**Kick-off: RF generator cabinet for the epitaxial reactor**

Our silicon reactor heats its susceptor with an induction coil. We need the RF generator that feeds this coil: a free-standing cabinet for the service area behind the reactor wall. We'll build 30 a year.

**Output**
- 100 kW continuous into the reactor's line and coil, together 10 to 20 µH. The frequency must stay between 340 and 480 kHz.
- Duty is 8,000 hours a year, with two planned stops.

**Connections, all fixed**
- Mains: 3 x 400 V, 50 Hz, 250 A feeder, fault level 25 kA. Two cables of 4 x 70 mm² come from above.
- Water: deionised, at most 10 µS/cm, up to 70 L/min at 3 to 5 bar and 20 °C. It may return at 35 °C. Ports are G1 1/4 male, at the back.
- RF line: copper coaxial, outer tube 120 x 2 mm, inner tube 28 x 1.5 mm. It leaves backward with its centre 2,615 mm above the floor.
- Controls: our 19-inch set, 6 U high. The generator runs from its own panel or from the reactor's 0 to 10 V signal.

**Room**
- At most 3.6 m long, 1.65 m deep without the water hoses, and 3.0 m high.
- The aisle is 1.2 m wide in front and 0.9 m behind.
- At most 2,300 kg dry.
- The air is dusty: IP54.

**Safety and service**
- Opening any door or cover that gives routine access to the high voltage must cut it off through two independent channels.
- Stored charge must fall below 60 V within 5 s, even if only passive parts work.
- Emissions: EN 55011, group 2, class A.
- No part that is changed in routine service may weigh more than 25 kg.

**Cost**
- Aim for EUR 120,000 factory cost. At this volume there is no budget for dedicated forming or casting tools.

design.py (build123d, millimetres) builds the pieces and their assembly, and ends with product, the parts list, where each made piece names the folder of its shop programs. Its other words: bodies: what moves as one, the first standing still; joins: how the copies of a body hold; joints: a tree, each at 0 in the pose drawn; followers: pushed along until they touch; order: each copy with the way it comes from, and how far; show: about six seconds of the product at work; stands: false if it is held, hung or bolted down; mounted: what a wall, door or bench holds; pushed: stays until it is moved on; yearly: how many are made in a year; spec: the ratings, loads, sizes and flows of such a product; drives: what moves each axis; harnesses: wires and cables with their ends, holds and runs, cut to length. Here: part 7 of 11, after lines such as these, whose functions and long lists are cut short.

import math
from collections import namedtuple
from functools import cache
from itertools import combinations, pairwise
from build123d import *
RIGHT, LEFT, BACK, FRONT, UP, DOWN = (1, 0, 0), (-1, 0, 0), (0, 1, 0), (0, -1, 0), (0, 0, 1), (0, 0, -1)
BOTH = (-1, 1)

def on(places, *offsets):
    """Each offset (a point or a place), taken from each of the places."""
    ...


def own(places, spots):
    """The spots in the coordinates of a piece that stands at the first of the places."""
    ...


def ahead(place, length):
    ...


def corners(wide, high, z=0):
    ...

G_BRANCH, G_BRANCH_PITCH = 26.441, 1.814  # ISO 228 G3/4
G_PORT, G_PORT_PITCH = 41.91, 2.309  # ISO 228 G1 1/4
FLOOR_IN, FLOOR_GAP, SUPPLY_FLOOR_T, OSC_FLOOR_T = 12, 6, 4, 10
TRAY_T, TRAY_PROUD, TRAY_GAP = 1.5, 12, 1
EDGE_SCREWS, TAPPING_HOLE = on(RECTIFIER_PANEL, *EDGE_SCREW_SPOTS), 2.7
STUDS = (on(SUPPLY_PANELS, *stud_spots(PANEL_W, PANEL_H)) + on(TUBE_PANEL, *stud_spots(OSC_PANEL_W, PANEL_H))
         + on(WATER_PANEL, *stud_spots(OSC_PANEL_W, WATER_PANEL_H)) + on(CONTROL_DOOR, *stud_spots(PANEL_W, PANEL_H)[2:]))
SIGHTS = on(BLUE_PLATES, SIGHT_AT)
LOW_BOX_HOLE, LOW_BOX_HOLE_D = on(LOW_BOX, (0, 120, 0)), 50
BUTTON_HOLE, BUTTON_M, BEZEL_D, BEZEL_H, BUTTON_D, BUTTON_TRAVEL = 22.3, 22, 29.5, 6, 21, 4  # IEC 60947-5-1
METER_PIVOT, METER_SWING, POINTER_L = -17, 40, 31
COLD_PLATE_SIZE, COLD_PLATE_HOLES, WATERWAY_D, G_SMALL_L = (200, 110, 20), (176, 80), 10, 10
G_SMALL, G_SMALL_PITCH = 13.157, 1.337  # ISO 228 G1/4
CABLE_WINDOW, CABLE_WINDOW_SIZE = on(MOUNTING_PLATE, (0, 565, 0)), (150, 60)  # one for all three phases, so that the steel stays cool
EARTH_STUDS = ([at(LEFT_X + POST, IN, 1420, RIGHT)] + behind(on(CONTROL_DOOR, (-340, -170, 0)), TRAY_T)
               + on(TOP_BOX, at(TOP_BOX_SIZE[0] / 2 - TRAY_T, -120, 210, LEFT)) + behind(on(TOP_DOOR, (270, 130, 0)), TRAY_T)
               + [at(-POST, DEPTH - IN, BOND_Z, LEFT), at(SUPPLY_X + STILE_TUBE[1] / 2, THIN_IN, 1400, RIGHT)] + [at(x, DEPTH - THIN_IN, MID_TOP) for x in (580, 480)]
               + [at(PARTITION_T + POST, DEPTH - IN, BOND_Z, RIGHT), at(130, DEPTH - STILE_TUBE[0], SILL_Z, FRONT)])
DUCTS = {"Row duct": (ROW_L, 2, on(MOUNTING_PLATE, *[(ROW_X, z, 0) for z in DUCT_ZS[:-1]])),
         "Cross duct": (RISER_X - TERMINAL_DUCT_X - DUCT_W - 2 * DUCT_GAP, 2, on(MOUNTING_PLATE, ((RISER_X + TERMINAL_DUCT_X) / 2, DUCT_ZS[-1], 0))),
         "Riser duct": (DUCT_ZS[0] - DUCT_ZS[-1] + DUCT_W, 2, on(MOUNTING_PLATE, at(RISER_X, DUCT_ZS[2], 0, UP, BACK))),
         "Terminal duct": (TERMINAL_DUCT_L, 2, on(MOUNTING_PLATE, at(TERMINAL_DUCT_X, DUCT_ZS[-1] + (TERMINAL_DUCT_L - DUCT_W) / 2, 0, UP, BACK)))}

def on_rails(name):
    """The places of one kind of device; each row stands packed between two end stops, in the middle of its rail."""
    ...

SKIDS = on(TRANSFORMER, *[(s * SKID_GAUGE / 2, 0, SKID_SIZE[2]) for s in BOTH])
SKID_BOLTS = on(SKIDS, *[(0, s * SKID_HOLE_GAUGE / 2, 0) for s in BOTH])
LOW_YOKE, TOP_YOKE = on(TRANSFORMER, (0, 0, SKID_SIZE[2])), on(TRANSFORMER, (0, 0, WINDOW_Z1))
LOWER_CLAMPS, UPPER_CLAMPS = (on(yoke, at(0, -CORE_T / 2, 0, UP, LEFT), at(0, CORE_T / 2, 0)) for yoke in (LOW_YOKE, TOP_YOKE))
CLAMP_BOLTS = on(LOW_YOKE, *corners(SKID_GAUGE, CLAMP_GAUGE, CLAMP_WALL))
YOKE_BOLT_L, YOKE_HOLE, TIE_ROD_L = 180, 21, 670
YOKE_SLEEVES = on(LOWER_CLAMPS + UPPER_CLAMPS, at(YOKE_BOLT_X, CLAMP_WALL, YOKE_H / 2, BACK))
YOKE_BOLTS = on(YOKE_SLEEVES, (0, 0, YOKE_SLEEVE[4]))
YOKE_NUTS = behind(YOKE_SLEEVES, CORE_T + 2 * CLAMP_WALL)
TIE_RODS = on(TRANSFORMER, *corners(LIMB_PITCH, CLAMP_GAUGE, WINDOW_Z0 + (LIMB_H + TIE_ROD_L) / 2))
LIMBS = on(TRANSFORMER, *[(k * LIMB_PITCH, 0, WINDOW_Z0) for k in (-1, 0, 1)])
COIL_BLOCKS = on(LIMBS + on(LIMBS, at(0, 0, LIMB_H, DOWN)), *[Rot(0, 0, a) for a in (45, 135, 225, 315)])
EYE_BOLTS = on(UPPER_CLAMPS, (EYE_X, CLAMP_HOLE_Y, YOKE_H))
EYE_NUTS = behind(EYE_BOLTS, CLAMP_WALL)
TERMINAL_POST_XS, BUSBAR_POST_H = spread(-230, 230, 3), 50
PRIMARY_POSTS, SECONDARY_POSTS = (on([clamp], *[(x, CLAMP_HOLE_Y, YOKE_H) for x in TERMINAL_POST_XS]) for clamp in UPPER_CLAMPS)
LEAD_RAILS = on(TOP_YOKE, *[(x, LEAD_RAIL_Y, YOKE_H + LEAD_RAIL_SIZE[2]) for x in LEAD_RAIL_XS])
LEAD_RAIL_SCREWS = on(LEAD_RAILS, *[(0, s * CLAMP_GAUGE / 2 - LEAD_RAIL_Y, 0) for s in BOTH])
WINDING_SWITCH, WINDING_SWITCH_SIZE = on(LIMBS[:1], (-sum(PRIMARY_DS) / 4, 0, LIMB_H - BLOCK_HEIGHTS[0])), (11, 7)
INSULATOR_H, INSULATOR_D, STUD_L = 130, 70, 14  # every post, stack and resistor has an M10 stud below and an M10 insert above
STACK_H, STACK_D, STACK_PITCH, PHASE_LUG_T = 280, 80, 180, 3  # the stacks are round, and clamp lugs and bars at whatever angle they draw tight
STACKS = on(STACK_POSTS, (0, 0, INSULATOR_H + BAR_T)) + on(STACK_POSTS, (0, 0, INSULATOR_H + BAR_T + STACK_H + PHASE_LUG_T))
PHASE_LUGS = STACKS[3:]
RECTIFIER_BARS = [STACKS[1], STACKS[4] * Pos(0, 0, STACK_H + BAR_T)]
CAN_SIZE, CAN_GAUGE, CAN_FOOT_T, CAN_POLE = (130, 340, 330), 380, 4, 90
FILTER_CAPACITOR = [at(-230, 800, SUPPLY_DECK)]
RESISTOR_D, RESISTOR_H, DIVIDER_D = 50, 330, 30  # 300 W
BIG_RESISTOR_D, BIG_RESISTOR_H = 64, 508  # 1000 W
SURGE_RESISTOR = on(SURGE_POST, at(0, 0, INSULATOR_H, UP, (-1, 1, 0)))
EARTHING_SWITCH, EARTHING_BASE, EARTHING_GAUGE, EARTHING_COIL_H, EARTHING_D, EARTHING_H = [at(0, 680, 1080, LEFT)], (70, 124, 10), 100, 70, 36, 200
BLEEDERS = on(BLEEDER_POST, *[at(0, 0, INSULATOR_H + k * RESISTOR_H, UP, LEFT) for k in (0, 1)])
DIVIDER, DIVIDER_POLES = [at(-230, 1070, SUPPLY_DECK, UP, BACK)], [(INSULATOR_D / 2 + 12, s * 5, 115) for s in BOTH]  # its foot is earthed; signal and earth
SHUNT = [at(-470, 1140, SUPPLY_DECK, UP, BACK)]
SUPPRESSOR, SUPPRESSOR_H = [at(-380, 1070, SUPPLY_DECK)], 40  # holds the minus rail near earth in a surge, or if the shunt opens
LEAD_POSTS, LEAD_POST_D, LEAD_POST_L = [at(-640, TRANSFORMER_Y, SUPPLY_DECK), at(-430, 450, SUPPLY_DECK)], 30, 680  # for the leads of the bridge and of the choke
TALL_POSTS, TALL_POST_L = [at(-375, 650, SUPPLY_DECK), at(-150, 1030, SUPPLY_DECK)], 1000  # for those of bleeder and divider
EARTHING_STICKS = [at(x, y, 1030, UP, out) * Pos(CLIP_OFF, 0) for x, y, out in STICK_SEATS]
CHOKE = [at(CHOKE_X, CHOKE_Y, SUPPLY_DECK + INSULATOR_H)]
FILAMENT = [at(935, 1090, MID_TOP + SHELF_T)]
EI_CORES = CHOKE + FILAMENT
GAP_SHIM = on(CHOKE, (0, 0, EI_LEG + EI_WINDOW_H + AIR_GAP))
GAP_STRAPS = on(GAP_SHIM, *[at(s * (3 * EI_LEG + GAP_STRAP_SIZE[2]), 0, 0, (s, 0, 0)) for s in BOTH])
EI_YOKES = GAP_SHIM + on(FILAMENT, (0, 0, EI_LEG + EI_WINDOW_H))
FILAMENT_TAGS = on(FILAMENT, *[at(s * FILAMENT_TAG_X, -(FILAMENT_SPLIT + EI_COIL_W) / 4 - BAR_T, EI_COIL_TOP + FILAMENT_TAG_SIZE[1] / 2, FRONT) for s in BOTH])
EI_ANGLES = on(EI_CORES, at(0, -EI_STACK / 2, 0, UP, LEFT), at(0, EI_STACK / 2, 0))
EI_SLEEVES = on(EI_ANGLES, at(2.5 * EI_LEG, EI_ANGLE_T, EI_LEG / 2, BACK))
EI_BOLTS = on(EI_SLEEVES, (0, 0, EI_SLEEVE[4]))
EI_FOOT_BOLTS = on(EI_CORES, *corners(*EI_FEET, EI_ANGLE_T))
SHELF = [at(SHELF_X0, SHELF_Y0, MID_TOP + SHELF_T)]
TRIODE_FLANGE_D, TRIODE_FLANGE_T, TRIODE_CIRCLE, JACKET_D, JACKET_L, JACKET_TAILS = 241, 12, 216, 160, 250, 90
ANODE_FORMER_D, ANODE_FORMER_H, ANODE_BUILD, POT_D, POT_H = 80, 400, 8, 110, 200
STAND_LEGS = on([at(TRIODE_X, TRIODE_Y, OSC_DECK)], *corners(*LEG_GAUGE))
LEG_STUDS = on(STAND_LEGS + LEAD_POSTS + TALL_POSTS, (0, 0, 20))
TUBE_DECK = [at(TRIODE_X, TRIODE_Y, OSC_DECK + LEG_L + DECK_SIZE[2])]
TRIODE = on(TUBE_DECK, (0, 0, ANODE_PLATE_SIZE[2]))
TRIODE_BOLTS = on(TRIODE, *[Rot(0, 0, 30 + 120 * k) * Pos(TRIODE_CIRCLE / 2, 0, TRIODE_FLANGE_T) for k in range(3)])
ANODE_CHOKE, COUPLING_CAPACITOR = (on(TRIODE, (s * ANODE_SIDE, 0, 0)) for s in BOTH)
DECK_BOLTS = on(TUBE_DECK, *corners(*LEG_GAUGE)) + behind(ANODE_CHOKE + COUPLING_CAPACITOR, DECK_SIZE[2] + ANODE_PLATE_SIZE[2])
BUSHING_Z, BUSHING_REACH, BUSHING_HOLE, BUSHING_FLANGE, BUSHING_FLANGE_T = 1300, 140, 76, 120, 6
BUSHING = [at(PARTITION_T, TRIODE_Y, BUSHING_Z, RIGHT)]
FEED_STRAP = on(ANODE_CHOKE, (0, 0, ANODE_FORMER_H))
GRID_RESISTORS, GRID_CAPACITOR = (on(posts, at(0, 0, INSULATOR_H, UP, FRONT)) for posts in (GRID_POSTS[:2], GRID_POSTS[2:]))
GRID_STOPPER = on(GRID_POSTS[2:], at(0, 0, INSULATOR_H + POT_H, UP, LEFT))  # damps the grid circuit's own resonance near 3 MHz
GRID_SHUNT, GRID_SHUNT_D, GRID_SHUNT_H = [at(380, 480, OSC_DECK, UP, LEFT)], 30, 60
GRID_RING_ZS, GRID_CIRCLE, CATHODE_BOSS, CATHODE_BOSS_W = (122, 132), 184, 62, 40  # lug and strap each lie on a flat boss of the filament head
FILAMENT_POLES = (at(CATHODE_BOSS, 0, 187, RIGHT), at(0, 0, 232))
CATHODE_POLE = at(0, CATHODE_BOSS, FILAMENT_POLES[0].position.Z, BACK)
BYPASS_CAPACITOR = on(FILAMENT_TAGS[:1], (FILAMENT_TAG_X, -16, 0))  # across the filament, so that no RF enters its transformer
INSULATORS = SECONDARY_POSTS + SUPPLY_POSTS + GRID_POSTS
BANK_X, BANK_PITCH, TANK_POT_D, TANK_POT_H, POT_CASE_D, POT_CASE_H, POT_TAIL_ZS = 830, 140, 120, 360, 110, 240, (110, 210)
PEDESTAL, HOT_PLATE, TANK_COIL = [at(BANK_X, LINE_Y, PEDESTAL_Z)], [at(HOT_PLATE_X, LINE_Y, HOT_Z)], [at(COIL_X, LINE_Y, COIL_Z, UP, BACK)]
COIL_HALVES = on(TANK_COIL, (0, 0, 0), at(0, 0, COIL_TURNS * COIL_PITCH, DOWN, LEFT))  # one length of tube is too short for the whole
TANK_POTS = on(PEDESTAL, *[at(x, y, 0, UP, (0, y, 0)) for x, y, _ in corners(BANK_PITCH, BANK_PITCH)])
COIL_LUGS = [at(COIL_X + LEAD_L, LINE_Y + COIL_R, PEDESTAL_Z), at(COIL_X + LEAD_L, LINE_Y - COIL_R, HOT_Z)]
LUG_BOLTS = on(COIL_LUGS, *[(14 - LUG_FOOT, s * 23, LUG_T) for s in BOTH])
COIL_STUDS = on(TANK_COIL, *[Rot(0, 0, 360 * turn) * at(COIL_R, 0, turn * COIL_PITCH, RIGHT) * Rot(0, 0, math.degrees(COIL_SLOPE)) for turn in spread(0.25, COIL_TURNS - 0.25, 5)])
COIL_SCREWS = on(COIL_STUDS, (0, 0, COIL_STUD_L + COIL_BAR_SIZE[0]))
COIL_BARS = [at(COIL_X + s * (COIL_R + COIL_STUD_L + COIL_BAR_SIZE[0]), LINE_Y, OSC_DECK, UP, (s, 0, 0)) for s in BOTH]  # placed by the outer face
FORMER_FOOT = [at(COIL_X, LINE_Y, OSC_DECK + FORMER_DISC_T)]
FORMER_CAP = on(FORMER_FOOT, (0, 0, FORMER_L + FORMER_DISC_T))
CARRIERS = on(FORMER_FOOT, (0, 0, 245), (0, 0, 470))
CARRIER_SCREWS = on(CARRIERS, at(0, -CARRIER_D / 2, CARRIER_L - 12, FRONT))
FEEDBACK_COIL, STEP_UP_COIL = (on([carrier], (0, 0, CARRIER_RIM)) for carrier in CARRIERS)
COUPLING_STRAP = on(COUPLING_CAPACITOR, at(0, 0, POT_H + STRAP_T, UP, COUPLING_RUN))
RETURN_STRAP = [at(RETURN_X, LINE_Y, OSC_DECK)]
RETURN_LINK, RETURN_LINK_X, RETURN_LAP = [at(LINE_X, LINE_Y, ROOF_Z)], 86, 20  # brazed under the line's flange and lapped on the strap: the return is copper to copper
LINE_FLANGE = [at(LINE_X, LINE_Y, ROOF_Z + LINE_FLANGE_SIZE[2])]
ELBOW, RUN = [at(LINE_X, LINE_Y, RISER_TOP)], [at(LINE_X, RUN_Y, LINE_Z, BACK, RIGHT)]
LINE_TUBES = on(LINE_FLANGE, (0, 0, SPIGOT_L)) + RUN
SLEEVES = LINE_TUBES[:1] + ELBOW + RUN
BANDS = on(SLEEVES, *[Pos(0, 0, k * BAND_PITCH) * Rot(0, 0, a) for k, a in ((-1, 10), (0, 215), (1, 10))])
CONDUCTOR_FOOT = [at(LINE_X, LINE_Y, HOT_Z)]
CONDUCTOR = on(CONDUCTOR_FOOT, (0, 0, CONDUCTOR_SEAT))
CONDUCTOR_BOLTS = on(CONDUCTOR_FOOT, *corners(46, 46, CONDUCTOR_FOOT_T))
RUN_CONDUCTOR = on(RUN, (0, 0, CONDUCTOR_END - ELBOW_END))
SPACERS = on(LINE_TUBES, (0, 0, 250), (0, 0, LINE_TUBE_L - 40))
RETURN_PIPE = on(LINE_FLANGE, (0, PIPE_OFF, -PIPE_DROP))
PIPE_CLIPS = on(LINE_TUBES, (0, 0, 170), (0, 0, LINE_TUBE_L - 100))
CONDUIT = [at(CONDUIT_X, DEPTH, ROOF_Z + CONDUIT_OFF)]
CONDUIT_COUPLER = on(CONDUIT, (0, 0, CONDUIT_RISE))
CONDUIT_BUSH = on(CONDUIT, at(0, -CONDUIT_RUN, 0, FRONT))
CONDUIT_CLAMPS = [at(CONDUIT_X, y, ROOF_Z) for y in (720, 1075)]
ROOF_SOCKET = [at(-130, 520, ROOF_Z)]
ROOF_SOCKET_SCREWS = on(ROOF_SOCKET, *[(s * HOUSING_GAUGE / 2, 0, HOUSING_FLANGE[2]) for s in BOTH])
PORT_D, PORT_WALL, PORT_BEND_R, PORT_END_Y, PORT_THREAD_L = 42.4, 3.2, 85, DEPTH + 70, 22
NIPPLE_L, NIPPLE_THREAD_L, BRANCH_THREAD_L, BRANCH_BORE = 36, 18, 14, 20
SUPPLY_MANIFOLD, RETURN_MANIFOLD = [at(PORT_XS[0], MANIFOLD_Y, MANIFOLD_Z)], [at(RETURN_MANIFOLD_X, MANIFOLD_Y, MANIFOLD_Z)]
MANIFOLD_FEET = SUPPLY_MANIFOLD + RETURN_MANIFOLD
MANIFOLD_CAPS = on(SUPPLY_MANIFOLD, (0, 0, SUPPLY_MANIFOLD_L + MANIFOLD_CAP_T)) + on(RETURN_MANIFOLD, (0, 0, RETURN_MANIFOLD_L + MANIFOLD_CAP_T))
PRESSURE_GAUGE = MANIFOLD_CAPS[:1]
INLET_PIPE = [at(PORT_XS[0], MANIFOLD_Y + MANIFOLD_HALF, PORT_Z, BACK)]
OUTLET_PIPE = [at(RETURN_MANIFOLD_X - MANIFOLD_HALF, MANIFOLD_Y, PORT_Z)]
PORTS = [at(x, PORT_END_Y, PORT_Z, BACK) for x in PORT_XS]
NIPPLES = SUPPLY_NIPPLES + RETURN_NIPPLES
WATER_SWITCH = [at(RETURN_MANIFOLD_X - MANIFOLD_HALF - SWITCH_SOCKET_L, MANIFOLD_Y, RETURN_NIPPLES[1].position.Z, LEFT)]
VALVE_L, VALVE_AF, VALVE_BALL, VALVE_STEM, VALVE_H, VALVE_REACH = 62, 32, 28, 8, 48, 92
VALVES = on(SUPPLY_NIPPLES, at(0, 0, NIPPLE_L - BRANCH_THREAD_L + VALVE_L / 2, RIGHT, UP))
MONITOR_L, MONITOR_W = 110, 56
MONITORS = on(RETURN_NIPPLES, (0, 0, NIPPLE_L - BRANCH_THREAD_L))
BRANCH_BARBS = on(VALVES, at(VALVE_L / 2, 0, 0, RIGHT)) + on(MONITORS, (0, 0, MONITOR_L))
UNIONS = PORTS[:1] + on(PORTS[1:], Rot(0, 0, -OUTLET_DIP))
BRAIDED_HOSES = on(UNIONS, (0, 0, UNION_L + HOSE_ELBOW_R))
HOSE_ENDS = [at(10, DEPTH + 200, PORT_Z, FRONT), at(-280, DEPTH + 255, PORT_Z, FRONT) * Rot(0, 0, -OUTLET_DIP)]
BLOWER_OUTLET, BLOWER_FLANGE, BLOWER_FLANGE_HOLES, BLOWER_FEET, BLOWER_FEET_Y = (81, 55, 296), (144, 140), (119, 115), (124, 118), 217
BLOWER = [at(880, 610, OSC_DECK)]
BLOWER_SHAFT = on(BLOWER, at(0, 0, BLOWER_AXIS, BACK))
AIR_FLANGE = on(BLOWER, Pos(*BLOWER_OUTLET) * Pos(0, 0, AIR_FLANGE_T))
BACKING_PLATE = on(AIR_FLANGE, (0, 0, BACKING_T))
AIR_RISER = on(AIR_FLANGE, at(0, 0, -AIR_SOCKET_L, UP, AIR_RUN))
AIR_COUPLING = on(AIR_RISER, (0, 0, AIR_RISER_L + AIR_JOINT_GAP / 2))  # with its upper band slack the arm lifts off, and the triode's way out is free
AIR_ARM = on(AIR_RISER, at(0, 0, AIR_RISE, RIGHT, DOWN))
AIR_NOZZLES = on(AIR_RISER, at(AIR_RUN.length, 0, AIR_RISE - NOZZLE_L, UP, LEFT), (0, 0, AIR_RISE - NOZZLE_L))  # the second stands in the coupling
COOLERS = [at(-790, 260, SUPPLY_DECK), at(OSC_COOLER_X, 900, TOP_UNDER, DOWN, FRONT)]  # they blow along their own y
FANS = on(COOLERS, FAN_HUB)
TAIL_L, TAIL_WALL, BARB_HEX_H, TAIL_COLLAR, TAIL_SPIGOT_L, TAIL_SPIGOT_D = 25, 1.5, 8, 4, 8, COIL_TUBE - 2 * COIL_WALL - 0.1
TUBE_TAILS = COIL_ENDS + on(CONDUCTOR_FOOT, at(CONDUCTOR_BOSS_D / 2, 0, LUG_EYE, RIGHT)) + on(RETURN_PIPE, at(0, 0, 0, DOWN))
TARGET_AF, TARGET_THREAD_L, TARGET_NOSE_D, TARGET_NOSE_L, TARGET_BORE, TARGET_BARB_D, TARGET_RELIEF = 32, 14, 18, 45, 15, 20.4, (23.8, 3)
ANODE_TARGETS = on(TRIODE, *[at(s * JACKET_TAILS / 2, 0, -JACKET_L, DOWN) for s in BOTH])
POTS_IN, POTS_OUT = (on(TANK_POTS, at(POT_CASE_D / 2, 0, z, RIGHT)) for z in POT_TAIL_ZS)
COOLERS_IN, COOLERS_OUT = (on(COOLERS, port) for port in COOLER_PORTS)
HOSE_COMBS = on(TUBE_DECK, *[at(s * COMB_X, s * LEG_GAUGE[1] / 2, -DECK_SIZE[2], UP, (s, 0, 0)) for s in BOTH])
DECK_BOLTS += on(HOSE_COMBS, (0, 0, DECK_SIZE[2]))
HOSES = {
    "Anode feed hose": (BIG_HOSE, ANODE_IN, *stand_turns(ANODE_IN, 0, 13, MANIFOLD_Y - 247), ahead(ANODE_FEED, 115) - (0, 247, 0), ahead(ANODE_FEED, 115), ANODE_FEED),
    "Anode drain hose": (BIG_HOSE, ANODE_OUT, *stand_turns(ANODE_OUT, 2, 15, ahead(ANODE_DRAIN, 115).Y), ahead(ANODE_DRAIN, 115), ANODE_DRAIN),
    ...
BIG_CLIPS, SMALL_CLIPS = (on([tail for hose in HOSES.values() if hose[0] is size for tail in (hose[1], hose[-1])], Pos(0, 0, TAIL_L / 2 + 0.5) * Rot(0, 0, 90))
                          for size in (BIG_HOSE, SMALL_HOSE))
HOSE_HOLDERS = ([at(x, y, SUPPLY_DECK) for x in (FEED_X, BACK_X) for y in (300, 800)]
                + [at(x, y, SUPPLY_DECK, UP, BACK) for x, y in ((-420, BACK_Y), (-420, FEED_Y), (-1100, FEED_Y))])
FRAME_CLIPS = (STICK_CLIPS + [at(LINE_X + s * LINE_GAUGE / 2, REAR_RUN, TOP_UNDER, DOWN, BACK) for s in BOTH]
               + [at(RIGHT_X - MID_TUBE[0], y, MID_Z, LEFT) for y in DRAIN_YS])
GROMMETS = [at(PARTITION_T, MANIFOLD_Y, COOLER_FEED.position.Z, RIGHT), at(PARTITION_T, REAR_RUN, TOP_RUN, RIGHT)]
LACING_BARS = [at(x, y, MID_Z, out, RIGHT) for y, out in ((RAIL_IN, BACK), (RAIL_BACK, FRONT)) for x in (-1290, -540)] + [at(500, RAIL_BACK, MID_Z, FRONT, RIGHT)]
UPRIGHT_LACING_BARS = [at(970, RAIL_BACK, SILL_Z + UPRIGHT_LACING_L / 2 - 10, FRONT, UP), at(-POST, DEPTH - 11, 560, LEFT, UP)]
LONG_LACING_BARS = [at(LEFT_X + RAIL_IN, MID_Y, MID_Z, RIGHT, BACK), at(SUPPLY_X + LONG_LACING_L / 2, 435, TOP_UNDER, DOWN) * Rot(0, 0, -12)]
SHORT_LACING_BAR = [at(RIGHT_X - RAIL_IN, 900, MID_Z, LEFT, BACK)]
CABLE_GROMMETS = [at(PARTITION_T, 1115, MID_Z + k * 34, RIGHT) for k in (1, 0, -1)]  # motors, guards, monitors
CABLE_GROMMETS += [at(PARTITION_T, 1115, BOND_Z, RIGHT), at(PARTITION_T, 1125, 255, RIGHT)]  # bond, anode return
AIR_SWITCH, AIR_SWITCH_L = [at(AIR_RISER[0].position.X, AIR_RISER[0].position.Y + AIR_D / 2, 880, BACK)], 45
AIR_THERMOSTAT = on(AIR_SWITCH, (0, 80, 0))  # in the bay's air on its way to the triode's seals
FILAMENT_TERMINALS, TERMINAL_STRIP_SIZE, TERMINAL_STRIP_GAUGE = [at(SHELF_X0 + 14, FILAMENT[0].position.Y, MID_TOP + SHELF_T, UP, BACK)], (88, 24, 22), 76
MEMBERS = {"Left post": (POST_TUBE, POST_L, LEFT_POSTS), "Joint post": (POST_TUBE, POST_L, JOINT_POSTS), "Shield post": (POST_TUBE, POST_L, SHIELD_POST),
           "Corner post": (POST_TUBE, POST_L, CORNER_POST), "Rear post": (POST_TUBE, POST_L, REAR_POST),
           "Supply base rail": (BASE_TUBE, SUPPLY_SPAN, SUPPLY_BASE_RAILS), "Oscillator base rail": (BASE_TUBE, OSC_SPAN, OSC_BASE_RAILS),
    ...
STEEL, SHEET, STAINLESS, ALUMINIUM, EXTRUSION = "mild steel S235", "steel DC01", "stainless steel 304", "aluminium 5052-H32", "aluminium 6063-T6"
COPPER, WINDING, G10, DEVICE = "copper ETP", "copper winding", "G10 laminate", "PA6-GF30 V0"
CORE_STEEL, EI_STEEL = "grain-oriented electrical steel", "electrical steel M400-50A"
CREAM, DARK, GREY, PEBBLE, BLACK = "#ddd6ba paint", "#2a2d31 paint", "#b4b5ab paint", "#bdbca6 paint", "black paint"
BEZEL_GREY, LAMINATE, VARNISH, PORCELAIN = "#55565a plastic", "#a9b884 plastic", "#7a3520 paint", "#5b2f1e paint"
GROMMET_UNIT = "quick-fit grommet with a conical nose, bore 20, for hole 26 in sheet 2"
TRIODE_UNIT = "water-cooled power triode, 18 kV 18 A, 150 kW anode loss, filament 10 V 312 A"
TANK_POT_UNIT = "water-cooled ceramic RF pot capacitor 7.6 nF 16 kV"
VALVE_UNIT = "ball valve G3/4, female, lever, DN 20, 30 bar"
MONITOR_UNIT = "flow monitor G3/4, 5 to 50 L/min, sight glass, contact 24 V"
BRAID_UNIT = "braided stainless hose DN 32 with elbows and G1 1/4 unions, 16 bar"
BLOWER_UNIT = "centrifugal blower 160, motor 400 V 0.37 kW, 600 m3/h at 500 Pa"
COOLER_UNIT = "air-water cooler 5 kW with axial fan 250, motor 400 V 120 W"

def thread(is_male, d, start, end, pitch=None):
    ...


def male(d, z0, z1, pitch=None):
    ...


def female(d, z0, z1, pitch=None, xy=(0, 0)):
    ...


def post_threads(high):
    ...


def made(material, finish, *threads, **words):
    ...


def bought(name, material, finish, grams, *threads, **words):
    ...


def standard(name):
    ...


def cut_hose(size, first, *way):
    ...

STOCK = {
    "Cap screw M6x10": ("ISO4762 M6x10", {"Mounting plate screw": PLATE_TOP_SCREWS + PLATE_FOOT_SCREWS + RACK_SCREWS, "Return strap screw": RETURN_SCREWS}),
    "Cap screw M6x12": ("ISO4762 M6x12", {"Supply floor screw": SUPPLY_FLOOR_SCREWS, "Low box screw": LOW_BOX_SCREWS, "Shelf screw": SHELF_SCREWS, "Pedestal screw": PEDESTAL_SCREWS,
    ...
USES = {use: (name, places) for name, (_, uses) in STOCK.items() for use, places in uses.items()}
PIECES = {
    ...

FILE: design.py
    "Safety relay": (on_rails("Safety relay"), bought("two-channel safety relay 24 V with cross-fault detection and a feedback loop, 2 NO 6 A", DEVICE, "yellow plastic", 192.7)),
    "Rail terminals": (on_rails("Rail terminals"), bought("block of eight rail terminals 2.5 mm2 24 A, with plug-in bridges", DEVICE, "grey plastic", 62)),
    "Loop terminals": (on_rails("Loop terminals"), bought("block of fourteen rail terminals 2.5 mm2 24 A", DEVICE, "grey plastic", 108)),
    "Motor terminals": (on_rails("Motor terminals"), bought("block of six rail terminals and two green-yellow earth terminals, each with a screw clamp on the rail, 2.5 mm2 24 A", DEVICE, "grey plastic", 70)),
    "End stop": (on_rails("End stop"), bought("screw-clamp end stop for 35 mm rail", DEVICE, "dark grey plastic", 9)),
    # What holds the wiring
    **{name: (places, bought(f"slotted wiring duct 40 x 60, {length:g} long", "PVC", "grey plastic", length // 4)) for name, (length, _, places) in DUCTS.items()},
    **{f"{name} lid": (places, bought(f"lid for wiring duct 40, {length:g} long", "PVC", "grey plastic", length // 11)) for name, (length, _, places) in DUCTS.items()},
    "Lacing bar": (LACING_BARS, made(STEEL, DARK)),
    "Long lacing bar": (LONG_LACING_BARS, made(STEEL, DARK)),
    "Upright lacing bar": (UPRIGHT_LACING_BARS, made(STEEL, DARK)),
    "Short lacing bar": (SHORT_LACING_BAR, made(STEEL, DARK)),
    "Cable grommet": (CABLE_GROMMETS + GROMMETS, bought(GROMMET_UNIT, "rubber EPDM", "black rubber", 2.5, flexible=True)),
    "Low box grommet": (on(LOW_BOX_HOLE, (0, 0, TRAY_T)), bought("open grommet, bore 44, for hole 50 in sheet 3.5", "rubber EPDM", "black rubber", 5.5, flexible=True)),
    "Edge trim": (CABLE_WINDOW, bought("rubber edge trim for sheet 3, 390 long", "rubber EPDM", "black rubber", 18, flexible=True)),
    "Earth stud": (EARTH_STUDS, bought("earthing weld stud M8 x 20 with flange 18, steel 4.8, copper plated", "steel", "copper", 9, male(8, 2, 20))),
    "Air switch": (AIR_SWITCH, bought("air pressure switch 300 Pa, G1/4, contact 24 V", "PA6", "black plastic", 70, male(G_SMALL, 0, -6, G_SMALL_PITCH))),
    "Air thermostat": (AIR_THERMOSTAT, bought("duct temperature switch G1/4, stem 45, opens at 55 C, 24 V", "brass", "brass", 60, male(G_SMALL, 0, -G_SMALL_L, G_SMALL_PITCH))),
    "Filament terminals": (FILAMENT_TERMINALS, bought("terminal strip 5-pole 6 mm2 450 V", DEVICE, "white plastic", 62)),
    # Anode transformer
    "Transformer skid": (SKIDS, made(STEEL, BLACK)),
    "Skid bolt": (SKID_BOLTS, standard("ISO4017 M12x35")),
    "Core limb": (LIMBS, made(CORE_STEEL, "#55585c paint")),
    "Core yoke": (LOW_YOKE + TOP_YOKE, made(CORE_STEEL, "#55585c paint")),
    "Lower clamp": (LOWER_CLAMPS, made(STEEL, BLACK)),
    "Upper clamp": (UPPER_CLAMPS, made(STEEL, BLACK)),
    "Clamp bolt": (CLAMP_BOLTS, standard("ISO4017 M12x25")),
    "Yoke bolt": (YOKE_BOLTS, standard(f"ISO4017 M16x{YOKE_BOLT_L}")),
    "Yoke sleeve": (YOKE_SLEEVES, bought("one-piece insulating sleeve and washer for M16, glass-epoxy, 150 long", G10, LAMINATE, 35)),
    "Yoke nut": (YOKE_NUTS + EYE_NUTS, standard("ISO4032 M16")),
    "Tie rod": (TIE_RODS, standard(f"ROD M12x{TIE_ROD_L}")),
    "Coil block": (COIL_BLOCKS, made(G10, LAMINATE)),
    "Primary winding": (LIMBS, made(WINDING, "copper")),
    "Winding barrier": (LIMBS, made("insulation winding", "#d8c58a plastic")),
    "Secondary winding": (LIMBS, made(WINDING, VARNISH)),
    "Winding switch": (WINDING_SWITCH, bought("insulated thermal protector 11 x 7 with leads, opens at 150 C, 250 V", "steel", "white plastic", 3)),
    "Eye bolt": (EYE_BOLTS, bought("eye bolt DIN580 M16, 700 kg, steel C15E, zinc-plated", "steel", "zinc steel", 300, male(16, 0, -27))),
    "Lead rail": (LEAD_RAILS, made(G10, LAMINATE)),
    "Lead rail screw": (LEAD_RAIL_SCREWS, standard("ISO4762 M6x50")),
    "Busbar insulator": (PRIMARY_POSTS, bought("busbar insulator 50 high M10 with stud", "BMC", "red plastic", 165, *post_threads(BUSBAR_POST_H))),
    # Rectifier and filter
    "Post insulator": (INSULATORS, bought("porcelain post insulator 12 kV, 130 high, M10", "porcelain", PORCELAIN, 800, *post_threads(INSULATOR_H))),
    "Diode stack": (STACKS, bought("high-voltage rectifier stack 30 kV 6 A, finned, M10", "aluminium", "black paint", 900, *post_threads(STACK_H))),
    "Rectifier bar": (RECTIFIER_BARS, made(COPPER, "copper")),
    "Phase lug": (PHASE_LUGS, made(COPPER, "copper")),
    "Filter capacitor": (FILTER_CAPACITOR, bought("DC filter capacitor 2 uF 20 kV, two bushings", "steel", "grey paint", 22000,
                         *[female(10, CAN_SIZE[2] + INSULATOR_H, CAN_SIZE[2] + INSULATOR_H - 20, xy=(0, s * CAN_POLE)) for s in BOTH])),
    "Bleeder resistor": (BLEEDERS, bought("tubular resistor 220 kohm 300 W, M10", "porcelain", "#2f6b45 paint", 900, *post_threads(RESISTOR_H))),
    "Surge resistor": (SURGE_RESISTOR, bought("tubular pulse resistor 6.8 ohm 1000 W, 64 x 508, M10", "porcelain", "#2f6b45 paint", 2000, *post_threads(BIG_RESISTOR_H))),
    "Meter divider": (DIVIDER, bought("high-voltage measuring resistor 15 Mohm 20 kV on an earthed foot with arrester and two terminals, M10", "porcelain", "#9c2b22 paint", 900,
                                      *post_threads(INSULATOR_H + RESISTOR_H))),
    "Shunt": (SHUNT, bought("aluminium-housed four-wire resistor 0.1 ohm 200 W", "aluminium", "aluminium", 480)),
    "Suppressor": (SUPPRESSOR, bought("stud suppressor diode, bidirectional, 15 V, 1 kA surge, M8", "copper", "nickel", 45, male(8, 0, -10))),
    "Earthing switch": (EARTHING_SWITCH, bought("high-voltage earthing switch 20 kV, making 5 kA, closed by a spring 0.2 s after its coil drops, coil 24 V DC 0.8 A, with a signal contact", "BMC", "red plastic", 1500,
                                                *[female(8, 0, EARTHING_BASE[2], xy=(0, s * EARTHING_GAUGE / 2)) for s in BOTH])),
    "Lead post": (LEAD_POSTS, made(G10, LAMINATE)),
    "Tall lead post": (TALL_POSTS, made(G10, LAMINATE)),
    "E core": (EI_CORES, made(EI_STEEL, "#55585c paint")),
    "I core": (EI_YOKES, made(EI_STEEL, "#55585c paint")),
    "Gap shim": (GAP_SHIM, made("pressboard", "#d8c58a plastic")),
    "Gap strap": (GAP_STRAPS, made(STAINLESS, "stainless steel")),
    "Core angle": (EI_ANGLES, made(STEEL, "zinc steel")),
    "Core bolt": (EI_BOLTS, standard("ISO4017 M10x120")),
    "Core sleeve": (EI_SLEEVES, bought("one-piece insulating sleeve and washer for M10, glass-epoxy, 103 long", G10, LAMINATE, 10)),
    "Core foot bolt": (EI_FOOT_BOLTS, standard("ISO4762 M10x16")),
    "Coil tube": (EI_CORES, made("insulation winding", "#d8c58a plastic")),
    "Choke winding": (CHOKE, made(WINDING, VARNISH)),
    "Wall bushing": (BUSHING, bought("porcelain wall bushing 20 kV 100 A with 2 nF bypass, M10", "porcelain", PORCELAIN, 2400,
                     *[female(10, s * BUSHING_REACH, s * (BUSHING_REACH - 20)) for s in BOTH])),
    "Earthing stick": (EARTHING_STICKS, bought("earthing stick 20 kV with copper hook", "pultruded GRP", "yellow plastic", 400)),
    "Frame clip": (FRAME_CLIPS, bought("spring clip 20 with a push-in arrowhead for hole 6.5, grip 3", "PA6", "black plastic", 5)),
    # Oscillator
    "Filament shelf": (SHELF, made(STEEL, "zinc steel")),
    "Filament primary": (FILAMENT, made(WINDING, VARNISH)),
    "Filament secondary": (FILAMENT, made(WINDING, "copper")),
    "Filament tag": (FILAMENT_TAGS, made(COPPER, "copper")),
    "Stand leg": (STAND_LEGS, made(G10, LAMINATE)),
    "Leg stud": (LEG_STUDS, standard("ROD M10x30")),
    "Tube deck": (TUBE_DECK, made(G10, LAMINATE)),
    "Deck bolt": (DECK_BOLTS, standard("ISO4017 M10x40")),
    "Anode plate": (TRIODE, made(COPPER, "copper")),
    "Triode anode": (TRIODE, bought(TRIODE_UNIT, "copper", "copper", 16500,
                     *[female(G_BRANCH, -JACKET_L, TARGET_THREAD_L - JACKET_L, G_BRANCH_PITCH, (s * JACKET_TAILS / 2, 0)) for s in BOTH])),
    "Anode target": (ANODE_TARGETS, made(COPPER, "copper", male(G_BRANCH, -TARGET_THREAD_L, -TARGET_RELIEF[1], G_BRANCH_PITCH))),
    "Triode envelope": (TRIODE, bought(TRIODE_UNIT, "ceramic Al2O3", "white paint", 3200)),
    "Triode grid ring": (TRIODE, bought(TRIODE_UNIT, "copper", "silver", 1300, female(6, *GRID_RING_ZS, xy=(0, -GRID_CIRCLE / 2)))),
    "Triode filament head": (TRIODE, bought(TRIODE_UNIT, "copper", "silver", 1200, *[thread(False, 10, tuple(p.position), tuple(ahead(p, -20))) for p in (*FILAMENT_POLES, CATHODE_POLE)])),
    "Triode bolt": (TRIODE_BOLTS, standard("ISO4762 M8x30")),
    "Anode choke former": (ANODE_CHOKE, made(G10, LAMINATE)),
    "Anode choke winding": (ANODE_CHOKE, made(WINDING, "copper")),
    "Coupling capacitor": (COUPLING_CAPACITOR, bought("ceramic RF pot capacitor 5 nF 20 kV, M10", "porcelain", "#b5402f paint", 2600, female(10, 0, 22), female(10, POT_H, POT_H - 20))),
    "Grid capacitor": (GRID_CAPACITOR, bought("ceramic RF pot capacitor 10 nF 6 kV, M10", "porcelain", "#b5402f paint", 2400, *post_threads(POT_H))),
    "Grid resistor": (GRID_RESISTORS, bought("tubular resistor 820 ohm 1000 W, 64 x 508, M10", "porcelain", "#2f6b45 paint", 2000, *post_threads(BIG_RESISTOR_H))),
    "Grid stopper": (GRID_STOPPER, bought("parasitic suppressor, 56 ohm 300 W non-inductive with a 2 uH coil across it, M10", "porcelain", "dark grey paint", 1000, *post_threads(RESISTOR_H))),
    "Grid shunt": (GRID_SHUNT, bought("non-inductive four-wire stud shunt 0.1 ohm 25 W, M10", "brass", "nickel", 190, male(10, 0, -OSC_FLOOR_T))),
    "Feed strap": (FEED_STRAP, made(COPPER, "copper")),
    "Coupling strap": (COUPLING_STRAP, made(COPPER, "copper")),
    "Cathode strap": (TRIODE, made(COPPER, "copper")),
    "Bypass capacitor": (BYPASS_CAPACITOR, bought("RF film capacitor 2 uF 630 V 30 A, with tabs", "PBT-GF30", "blue plastic", 110)),
    "Pedestal": (PEDESTAL, made(COPPER, "copper")),
    "Tank capacitor case": (TANK_POTS, bought(TANK_POT_UNIT, "copper", "copper", 3600, male(12, 0, -20))),
    "Tank capacitor ceramic": (TANK_POTS, bought(TANK_POT_UNIT, "porcelain", "white paint", 2400, female(10, TANK_POT_H, TANK_POT_H - 20))),
    "Tank plate": (HOT_PLATE, made(COPPER, "copper")),
    "Tank coil": (COIL_HALVES, made("copper", "copper")),
    "Coil lug": (COIL_LUGS, made(COPPER, "copper")),
    "Lug bolt": (LUG_BOLTS + CONDUCTOR_BOLTS, standard("ISO4762 M8x20")),
    "Coil stud": (COIL_STUDS, made(COPPER, "copper")),
    "Coil screw": (COIL_SCREWS, bought("brass socket cap screw M6 x 30", "brass", "brass", 9, male(6, 0, -30))),
    "Coil bar": (COIL_BARS, made(G10, LAMINATE)),
    "Coil bar foot": (COIL_BARS, made(EXTRUSION, "aluminium")),
    "Former foot": (FORMER_FOOT, made(G10, LAMINATE)),
    "Coil former": (FORMER_FOOT, made("filament-wound GRP", LAMINATE)),
    "Coil carrier": (CARRIERS, made("filament-wound GRP", LAMINATE)),
    "Carrier screw": (CARRIER_SCREWS, bought("nylon pan head screw M6 x 10", "PA6", "white plastic", 0.7, male(6, 0, -10))),
    "Former cap": (FORMER_CAP, made(G10, LAMINATE)),
    "Feedback coil": (FEEDBACK_COIL, made(WINDING, VARNISH)),
    "Step up coil": (STEP_UP_COIL, made(WINDING, VARNISH)),
    "Return strap": (RETURN_STRAP, made(COPPER, "copper")),
    "Return link": (RETURN_LINK, made(COPPER, "copper")),
    # Coaxial line
    "Line flange": (LINE_FLANGE, made("copper", "copper")),
    "Line spigot": (LINE_FLANGE, made("copper", "copper")),
    "Line tube": (LINE_TUBES, made("copper", "copper")),
    "Line elbow": (ELBOW, bought("copper elbow 120 x 2, 90 degrees, radius 125", "copper", "copper", 1960)),
    "Line sleeve": (SLEEVES, made("copper", "copper", flexible=True)),
    "Band clamp": (BANDS, bought("worm-drive hose clip 110-130 x 12", "stainless steel", "stainless steel", 45, flexible=True)),
    "Conductor foot": (CONDUCTOR_FOOT, made(COPPER, "copper")),
    "Riser conductor": (CONDUCTOR, made("copper", "copper")),
    "Run conductor": (RUN_CONDUCTOR, made("copper", "copper")),
    "Conductor socket": (RUN_CONDUCTOR, bought("copper slip coupling 28, capillary", "copper", "copper", 50)),
    "Line spacer": (SPACERS, made("PTFE", "white plastic")),
    "Return pipe": (RETURN_PIPE, made("copper", "copper")),
    "Pipe clip": (PIPE_CLIPS, bought("stand-off pipe clip 22 on a band for 120", "stainless steel", "stainless steel", 90, flexible=True)),
    "Conduit": (CONDUIT, made(STAINLESS, "stainless steel")),
    "Conduit coupler": (CONDUIT_COUPLER, bought("crimp coupler for stainless tube 63", "stainless steel", "stainless steel", 550)),
    "Conduit bush": (CONDUIT_BUSH, bought("edge-protecting end bush for tube 63", "PVC", "black plastic", 12)),
    "Conduit clamp": (CONDUIT_CLAMPS, bought("one-screw pipe clamp 63 with M8 stud", "steel", "zinc steel", 120, male(8, 0, -12))),
    "Reactor socket": (ROOF_SOCKET, bought("heavy-duty bulkhead housing size 3A with locking lever and 12-pole socket insert, 10 A, IP65", "zinc", "grey paint", 55)),
    "Reactor socket screw": (ROOF_SOCKET_SCREWS, standard("ISO7045 M3x8")),
    "Reactor plug": (ROOF_SOCKET, bought("heavy-duty hood size 3A, side entry, with EMC gland M20 and 12-pole pin insert, 10 A, IP65", "zinc", "grey paint", 110)),
    # Water
    "Supply manifold": (SUPPLY_MANIFOLD, made(STAINLESS, "stainless steel")),
    "Return manifold": (RETURN_MANIFOLD, made(STAINLESS, "stainless steel")),
    "Manifold foot": (MANIFOLD_FEET, made(STAINLESS, "stainless steel")),
    "Manifold cap": (MANIFOLD_CAPS[:1], made(STAINLESS, "stainless steel")),
    "Blind cap": (MANIFOLD_CAPS[1:], made(STAINLESS, "stainless steel")),

    "Switch socket": (WATER_SWITCH, made(STAINLESS, "stainless steel")),
    "Pressure gauge": (PRESSURE_GAUGE, bought("Bourdon-tube water gauge, stainless case 63 x 28, 0 to 10 bar, G1/4 below", "stainless steel", "stainless steel", 210, male(G_SMALL, 0, -G_SMALL_L, G_SMALL_PITCH))),
    "Water switch": (WATER_SWITCH, bought("immersion temperature switch G1/4, stem 45, opens at 60 C, 24 V", "brass", "brass", 60, male(G_SMALL, 0, -G_SMALL_L, G_SMALL_PITCH))),
    "Inlet pipe": (INLET_PIPE, made(STAINLESS, "stainless steel")),
    "Outlet pipe": (OUTLET_PIPE, made(STAINLESS, "stainless steel")),
    "Port nipple": (PORTS, made(STAINLESS, "stainless steel", male(G_PORT, 0, -PORT_THREAD_L, G_PORT_PITCH))),
    "Branch nipple": (NIPPLES, made(STAINLESS, "stainless steel", male(G_BRANCH, NIPPLE_L, NIPPLE_L - NIPPLE_THREAD_L, G_BRANCH_PITCH))),
    "Valve body": (VALVES, bought(VALVE_UNIT, "brass", "nickel", 260,
                   *[thread(False, G_BRANCH, (s * VALVE_L / 2, 0, 0), (s * (VALVE_L / 2 - BRANCH_THREAD_L), 0, 0), G_BRANCH_PITCH) for s in BOTH])),
    "Valve lever": (VALVES, bought(VALVE_UNIT, "steel", "red paint", 70)),
    "Flow monitor": (MONITORS, bought(MONITOR_UNIT, "brass", "nickel", 1300,
                     *[female(G_BRANCH, z, z + s * BRANCH_THREAD_L, G_BRANCH_PITCH) for z, s in ((0, 1), (MONITOR_L, -1))])),
    "Sight glass": (SIGHTS, bought(MONITOR_UNIT, "glass", "#23405a plastic", 1)),
    "Anode barb": (BRANCH_BARBS[1::3], bought("brass hose tail G3/4 for hose 19", "brass", "brass", 100, male(G_BRANCH, 0, -12, G_BRANCH_PITCH))),
    "Branch barb": (BRANCH_BARBS[::3] + BRANCH_BARBS[2::3], bought("brass hose tail G3/4 for hose 13", "brass", "brass", 110, male(G_BRANCH, 0, -12, G_BRANCH_PITCH))),
    "Tube tail": (TUBE_TAILS, made("brass C360", "brass")),
    **{name: (way[1:2], cut_hose(*way)) for name, way in HOSES.items()},
    "Anode hose clip": (BIG_CLIPS, bought("worm-drive hose clip 20-32 x 9", "stainless steel", "stainless steel", 12)),
    "Hose clip": (SMALL_CLIPS, bought("worm-drive hose clip 12-22 x 9", "stainless steel", "stainless steel", 11)),
    "Hose holder": (HOSE_HOLDERS, bought("spring clip 20 with a push-in arrowhead for hole 6.5, grip 4", "PA6", "black plastic", 5)),
    "Hose comb": (HOSE_COMBS, made(G10, LAMINATE)),
    "Hose union": (UNIONS, bought(BRAID_UNIT, "bronze", "#8a6a4a paint", 900, female(G_PORT, 0, 2 - PORT_THREAD_L, G_PORT_PITCH))),
    "Inlet hose": (BRAIDED_HOSES[:1], bought(BRAID_UNIT, "stainless steel", "steel", 900)),
    "Outlet hose": (BRAIDED_HOSES[1:], bought(BRAID_UNIT, "stainless steel", "steel", 1600)),
    "Hose end": (HOSE_ENDS, bought(BRAID_UNIT, "stainless steel", "steel", 450)),
    # Air
    "Blower case": (BLOWER, bought(BLOWER_UNIT, "steel", "blue paint", 9900,
                                   *[female(6, BLOWER_OUTLET[2], BLOWER_OUTLET[2] - 5, xy=(BLOWER_OUTLET[0] + x, BLOWER_OUTLET[1] + y)) for x, y, _ in corners(*BLOWER_FLANGE_HOLES)])),
    "Blower wheel": (BLOWER_SHAFT, bought(BLOWER_UNIT, "steel", "zinc steel", 1100)),
    "Air flange": (AIR_FLANGE, made("PP", "light grey plastic")),
    "Backing plate": (BACKING_PLATE, made(STAINLESS, "stainless steel")),
    "Air riser": (AIR_RISER, made("PP", "light grey plastic")),
    "Air coupling": (AIR_COUPLING, bought("rubber pipe coupling 90 with two worm clips", "rubber EPDM", "black rubber", 210)),
    "Air arm": (AIR_ARM, made("PP", "light grey plastic")),
    "Air nozzle": (AIR_NOZZLES, made("PP", "light grey plastic")),
    "Air cooler": (COOLERS, bought(COOLER_UNIT, "aluminium", "aluminium", 9500)),
    "Fan rotor": (FANS, bought(COOLER_UNIT, "steel", "black paint", 900)),
    **{name: (sum(uses.values(), []), standard(size)) for name, (size, uses) in STOCK.items()},
}
WETTED = ("Port nipple", "Inlet pipe", "Outlet pipe", "Supply manifold", "Return manifold", "Manifold foot", "Manifold cap", "Blind cap", "Switch socket", "Branch nipple", "Cold plate",
          "Anode target", "Tank coil", "Tube tail", "Conductor foot", "Riser conductor", "Run conductor", "Return pipe")


# ---------------------------------------------------------------- What moves
def copies(name, *numbers):
    """The copies of a piece, or of one use of a fastener, with these numbers, or all of them."""
    every = among(*USES[name]) if name in USES else [f"{name}-{n}" for n in range(1, len(PIECES[name][0]) + 1)]
    return [every[n - 1] for n in numbers] or every


def nth(name, number=1):
    return copies(name, number)[0]


def place_of(copy):
    name, _, number = copy.rpartition("-")
    return PIECES[name][0][int(number) - 1]


def among(name, places):
    """The copies of a piece that stand at these places."""
    return [copy for copy in copies(name) if any(place_of(copy) is place for place in places)]


def point(vector):
    return [round(v, 4) + 0 for v in vector]


def way_of(copy, way=UP):
    """A way in a copy's own coordinates, in those of the product."""
    return point((place_of(copy) * Pos(*way)).position - place_of(copy).position)


BODIES, JOINTS = {"frame": []}, []


def joint(name, kind, parent, members, axis, limits, pivot=None, **words):
    """A body and its joint; the axis is in the coordinates of the pivot, which is the first member unless named."""
    pivot = pivot or members[0]
    BODIES[name] = members
    JOINTS.append({"name": name, "type": kind, "on": parent, "moves": name, "at": point(place_of(pivot).position), "axis": way_of(pivot, axis),
                   **({"range": limits} if limits else {}), **words})


def lock_parts(n):
    return [f"Lock barrel-{n}", f"Lock nut-{n}"]


DOOR_SWING, TRAY_PULL, PULL_TO_HOSE = 170, 300, 205
TRAYS = ["Supply panel-1", "Rectifier panel-1", *copies("Supply panel")[1:], "Tube panel-1", "Water panel-1"]
TRAY_GASKETS = copies("Supply panel gasket")[:-1] + ["Tube panel gasket-1", "Water panel gasket-1"]
TRAY_NAMES = ["front lower left panel", "front lower right panel", "front upper right panel", "rear lower left panel", "rear upper left panel",
              "rear lower right panel", "rear upper right panel", "tube panel", "water panel"]
COVERS = TRAY_NAMES + ["control door"]
COVER_STUDS = {name: range(4 * k + 1, min(4 * k + 4, len(STUDS)) + 1) for k, name in enumerate(COVERS)}
COVER_PANELS = TRAYS + ["Control door-1"]
STIFFENERS = {"Tube panel-1": "Tube panel stiffener-1", "Water panel-1": "Water panel stiffener-1"}
# what is welded inside each of these covers, in its order
INSIDE = {panel: [*[STIFFENERS.get(panel)] * (panel in STIFFENERS), tongue] for panel, tongue in zip(COVER_PANELS, copies("Interlock tongue"))}
INSIDE |= {"Left upper panel-1": ["Interlock tongue-14"], "Left rear panel-1": ["Interlock tongue-15"]}
UNDONE = {name: {f"stud {n}": 90 for n in numbers} for name, numbers in COVER_STUDS.items()}
VALVE_NAMES = ["cooler valve", "anode valve", "tank valve"]
BUTTON_NAMES = dict(zip(("filament on", "generator on", "filament off", "generator off", "reset"), copies("Start button") + copies("Stop button") + copies("Reset button")))

joint("control door", "hinge", "frame", [*copies("Hinge socket", 1, 2), "Control door-1", "Supply panel gasket-8", "Rack seal-1", *copies("Hinge pin", 3, 4), *lock_parts(1),
                                         *INSIDE["Control door-1"], "Window gasket-1", "Window keeper-1", *copies("Keeper screw"), "Main switch rosette-1", "Main switch nut-1",
                                         "Earth stud-2", nth("Earth nut", 2)],
      DOWN, [0, DOOR_SWING], after={"door lock": 90, **UNDONE["control door"]}, holds_by="hand")
joint("window", "hinge", "control door", [*copies("Hinge socket", 3, 4), "Window frame-1", "Window pane-1", "Latch barrel-1", "Latch nut-1"],
      DOWN, [0, 95], after={"window latch": 90}, holds_by="hand", lifts_off=True)
joint("top box door", "hinge", "frame", [*copies("Hinge socket", 5, 6), "Top box door-1", "Top box seal-1", *lock_parts(2), *lock_parts(3), "Earth stud-4", nth("Earth nut", 4)],
      UP, [0, DOOR_SWING], after={"lower top box lock": 90, "upper top box lock": 90}, holds_by="hand", lifts_off=True)
joint("low box door", "hinge", "frame", [*copies("Hinge socket", 7, 8), "Low box door-1", "Low box seal-1", *lock_parts(4)],
      DOWN, [0, DOOR_SWING], after={"low box lock": 90}, holds_by="hand", lifts_off=True)
for n, (lock, door) in enumerate((("door lock", "control door"), ("lower top box lock", "top box door"), ("upper top box lock", "top box door"), ("low box lock", "low box door")), 1):
    joint(lock, "hinge", door, [f"Lock plug-{n}", f"Lock cam-{n}"], UP, [0, 90])
joint("key", "slide", "lower top box lock", ["Key-1"], UP, [0, 20], loose=True)
joint("window latch", "hinge", "window", ["Latch wing-1", "Latch cam-1"], UP, [0, 90])
joint("main switch", "hinge", "control door", ["Main switch knob-1"], UP, [0, 90])
joint("breaker shaft", "hinge", "frame", ["Breaker shaft-1"], UP, [0, 90])
for cover, panel, gasket in zip(TRAY_NAMES, TRAYS, TRAY_GASKETS):
    joint(cover, "slide", "frame", [panel, gasket, *INSIDE[panel]], UP,
          [0, TRAY_PULL if cover != "rear lower right panel" else PULL_TO_HOSE], after=UNDONE[cover], comes_out=True)  # that one is then lifted over the braided hoses
BODIES["front lower right panel"] += among("Monitor plate screw", EDGE_SCREWS)
for cover in COVERS:
    for n in COVER_STUDS[cover]:
        joint(f"stud {n}", "hinge", cover, [f"Quarter turn stud-{n}"], UP, [0, 90])
for button, cap in BUTTON_NAMES.items():
    joint(button, "slide", "frame", [cap], DOWN, [0, BUTTON_TRAVEL])
joint("selector", "hinge", "frame", ["Selector grip-1"], UP, [0, 90])
joint("set point", "hinge", "frame", ["Set point knob-1", "Dial face-1"], DOWN, [-1800, 1800])
for n, meter in enumerate(("voltmeter", "ammeter"), 1):
    joint(meter, "hinge", "frame", [f"Meter pointer-{n}"], DOWN, [-METER_SWING, METER_SWING], holds_by="load")
for n, valve in enumerate(VALVE_NAMES, 1):
    joint(valve, "hinge", "frame", [f"Valve lever-{n}"], DOWN, [0, 90], holds_by=[f"Valve body-{n}", f"Valve lever-{n}"])
joint("blower", "hinge", "frame", ["Blower wheel-1"], UP, None)
for n, fan in enumerate(("supply fan", "oscillator fan"), 1):
    joint(fan, "hinge", "frame", [f"Fan rotor-{n}"], UP, None)


# ---------------------------------------------------------------- Joins
def joined(how, firsts, seconds):
    """Each of the firsts to its share of the seconds."""
    return [[copy, seconds[k * len(seconds) // len(firsts)], how] for k, copy in enumerate(firsts)]


def butts_on(copy, other):
    """Whether an end of the one frame member stands on the other."""
    length = MEMBERS[copy.rpartition("-")[0]][1]
    (wide, high, _), other_length, _ = MEMBERS[other.rpartition("-")[0]]
    tips = own([place_of(other)], on([place_of(copy)], *[(s * (length / 2 + 1), 0, 0) for s in BOTH]))
    return any(abs(t.position.X) < other_length / 2 and abs(t.position.Y) < wide / 2 and abs(t.position.Z) < high / 2 for t in tips)


def tube_under(copy, depth):
    """The frame member that lies so deep under the copy."""
    for tube in FRAME_TUBES:
        (wide, high, _), length, _ = MEMBERS[tube.rpartition("-")[0]]
        tip = own([place_of(tube)], on([place_of(copy)], (0, 0, -depth)))[0].position
        if abs(tip.X) < length / 2 and abs(tip.Y) < wide / 2 and abs(tip.Z) < high / 2:
            return tube


def nearest(copy, others):
    return min(others, key=lambda other: (place_of(other).position - place_of(copy).position).length)


FRAME_TUBES = [copy for name in MEMBERS for copy in copies(name)]
HOSE_COPIES = [f"{name}-1" for name in HOSES]
TAIL_OWNERS = [copy for name in ("Anode barb", "Anode target", "Branch barb", "Cold plate barb", "Tube tail") for copy in copies(name)]
TAILS = [*zip(on(map(place_of, TAIL_OWNERS), (0, 0, TAIL_COLLAR)), TAIL_OWNERS),
         *zip(POTS_IN + POTS_OUT, 2 * copies("Tank capacitor case")), *zip(COOLERS_IN + COOLERS_OUT, 2 * copies("Air cooler"))]
HELD_HOSES = {"Cold plate hose-1": copies("Hose holder", 1, 2, 6, 7), "Oscillator cooler hose-1": copies("Hose holder", 3, 4, 5) + copies("Frame clip", 5, 6),
              "Cooler drain hose-1": ["Frame clip-7"], "Tank drain hose-1": ["Frame clip-8"]}
CARD_PARTS = {"Regulator card-1": copies("Lit light bar"), "Fault card-1": ["Fault display-1"], "Trim card-1": copies("Trimmer"),
              "Status card-1": ["Lit status bar-1", *copies("Dark light bar")]}
SUPPLY_LACING = {**{f"Lacing bar-{n}": [f"Supply middle rail-{(n + 1) // 2}"] for n in range(1, 5)},
                 "Long lacing bar-1": ["Left middle rail-1"], "Long lacing bar-2": ["Roof bearer-1", "Joint top rail-1"], "Upright lacing bar-2": ["Joint post-2"]}
OSC_LACING = {"Lacing bar-5": ["Oscillator middle rail-2"], "Upright lacing bar-1": ["Oscillator middle rail-2", "Sill rail-1"], "Short lacing bar-1": ["Right middle rail-1"]}
JOINS = [
    *[[a, b, "weld"] for a, b in combinations(FRAME_TUBES, 2) if butts_on(a, b) or butts_on(b, a)],  # MAG, in a jig
    *[[bush, nearest(bush, copies("Supply base rail" if k < 4 else "Oscillator base rail")), "weld"] for k, bush in enumerate(copies("Foot bush"))],
    *[[bush, nearest(bush, copies("Supply top rail") if k < 4 else ["Shield top rail-1", "Oscillator top rail-1"]), "weld"] for k, bush in enumerate(copies("Lifting bush"))],
    *joined("weld", [*copies("Supply base rail"), "Left base rail-1", *copies("Joint base rail"), *copies("Oscillator base rail"), "Right base rail-1"],
            ["Supply drip tray-1", "Oscillator drip tray-1"]),
    *[[nut, nearest(nut, copies("Supply base rail" if k < 2 else "Right base rail")), "crimp"] for k, nut in enumerate(copies("Rivet nut"))],
    *joined("weld", copies("Hinge pin"), ["Left post-1", "Control door-1", "Top box shell-1", "Low box shell-1"]),  # TIG
    *joined("weld", copies("Hinge socket"), ["Control door-1", "Window frame-1", "Top box door-1", "Low box door-1"]),
    *joined("weld", ["Top box floor-1", "Top box roof-1", "Low box floor-1", "Low box roof-1"], ["Top box shell-1", "Low box shell-1"]),  # spot
    *joined("glue", TRAY_GASKETS, TRAYS),
    *joined("glue", ["Supply panel gasket-8", "Rack seal-1", "Window gasket-1"], ["Control door-1"]),
    *joined("glue", ["Upper shield gasket-1", "Lower shield gasket-1", "End gasket-1", "Top box seal-1", "Low box seal-1", "Window pane-1"],
            ["Upper shield-1", "Lower shield-1", "End panel-1", "Top box door-1", "Low box door-1", "Window frame-1"]),
    *[[f"Quarter turn stud-{n}", panel, "snap"] for cover, panel in zip(COVERS, COVER_PANELS) for n in COVER_STUDS[cover]],
    *[[receptacle, tube_under(receptacle, TRAY_PROUD + 1), "crimp"] for receptacle in copies("Stud receptacle")],
    *[[part, base, "weld"] for panel, parts in INSIDE.items() for base, part in pairwise([panel, *parts])],  # TIG; the stiffeners in stitches of 20 every 150
    *joined("glue", copies("Meter glass"), copies("Meter case")),
    *joined("clamp", copies("Meter clamp"), copies("Meter case")),
    *[[part, card, "solder"] for card, parts in CARD_PARTS.items() for part in parts],
    *joined("solder", copies("Card plug"), list(CARD_PARTS)),
    *joined("solder", copies("Card socket"), ["Backplane-1"]),
    *[[guide, min(rails, key=lambda rail: abs(place_of(rail).position.Z - place_of(guide).position.Z)), "press"] for guide in copies("Card guide")
      for rails in (["Rack rail-1", "Rack top rail-1", "Rack middle rail-1"], copies("Rack rear rail") + ["Rack rear middle rail-1"])],
    *[join for name in DUCTS for join in joined("snap", copies(f"{name} lid"), copies(name))],
    *[[bar, owner, "weld"] for bar, owners in (SUPPLY_LACING | OSC_LACING).items() for owner in owners],
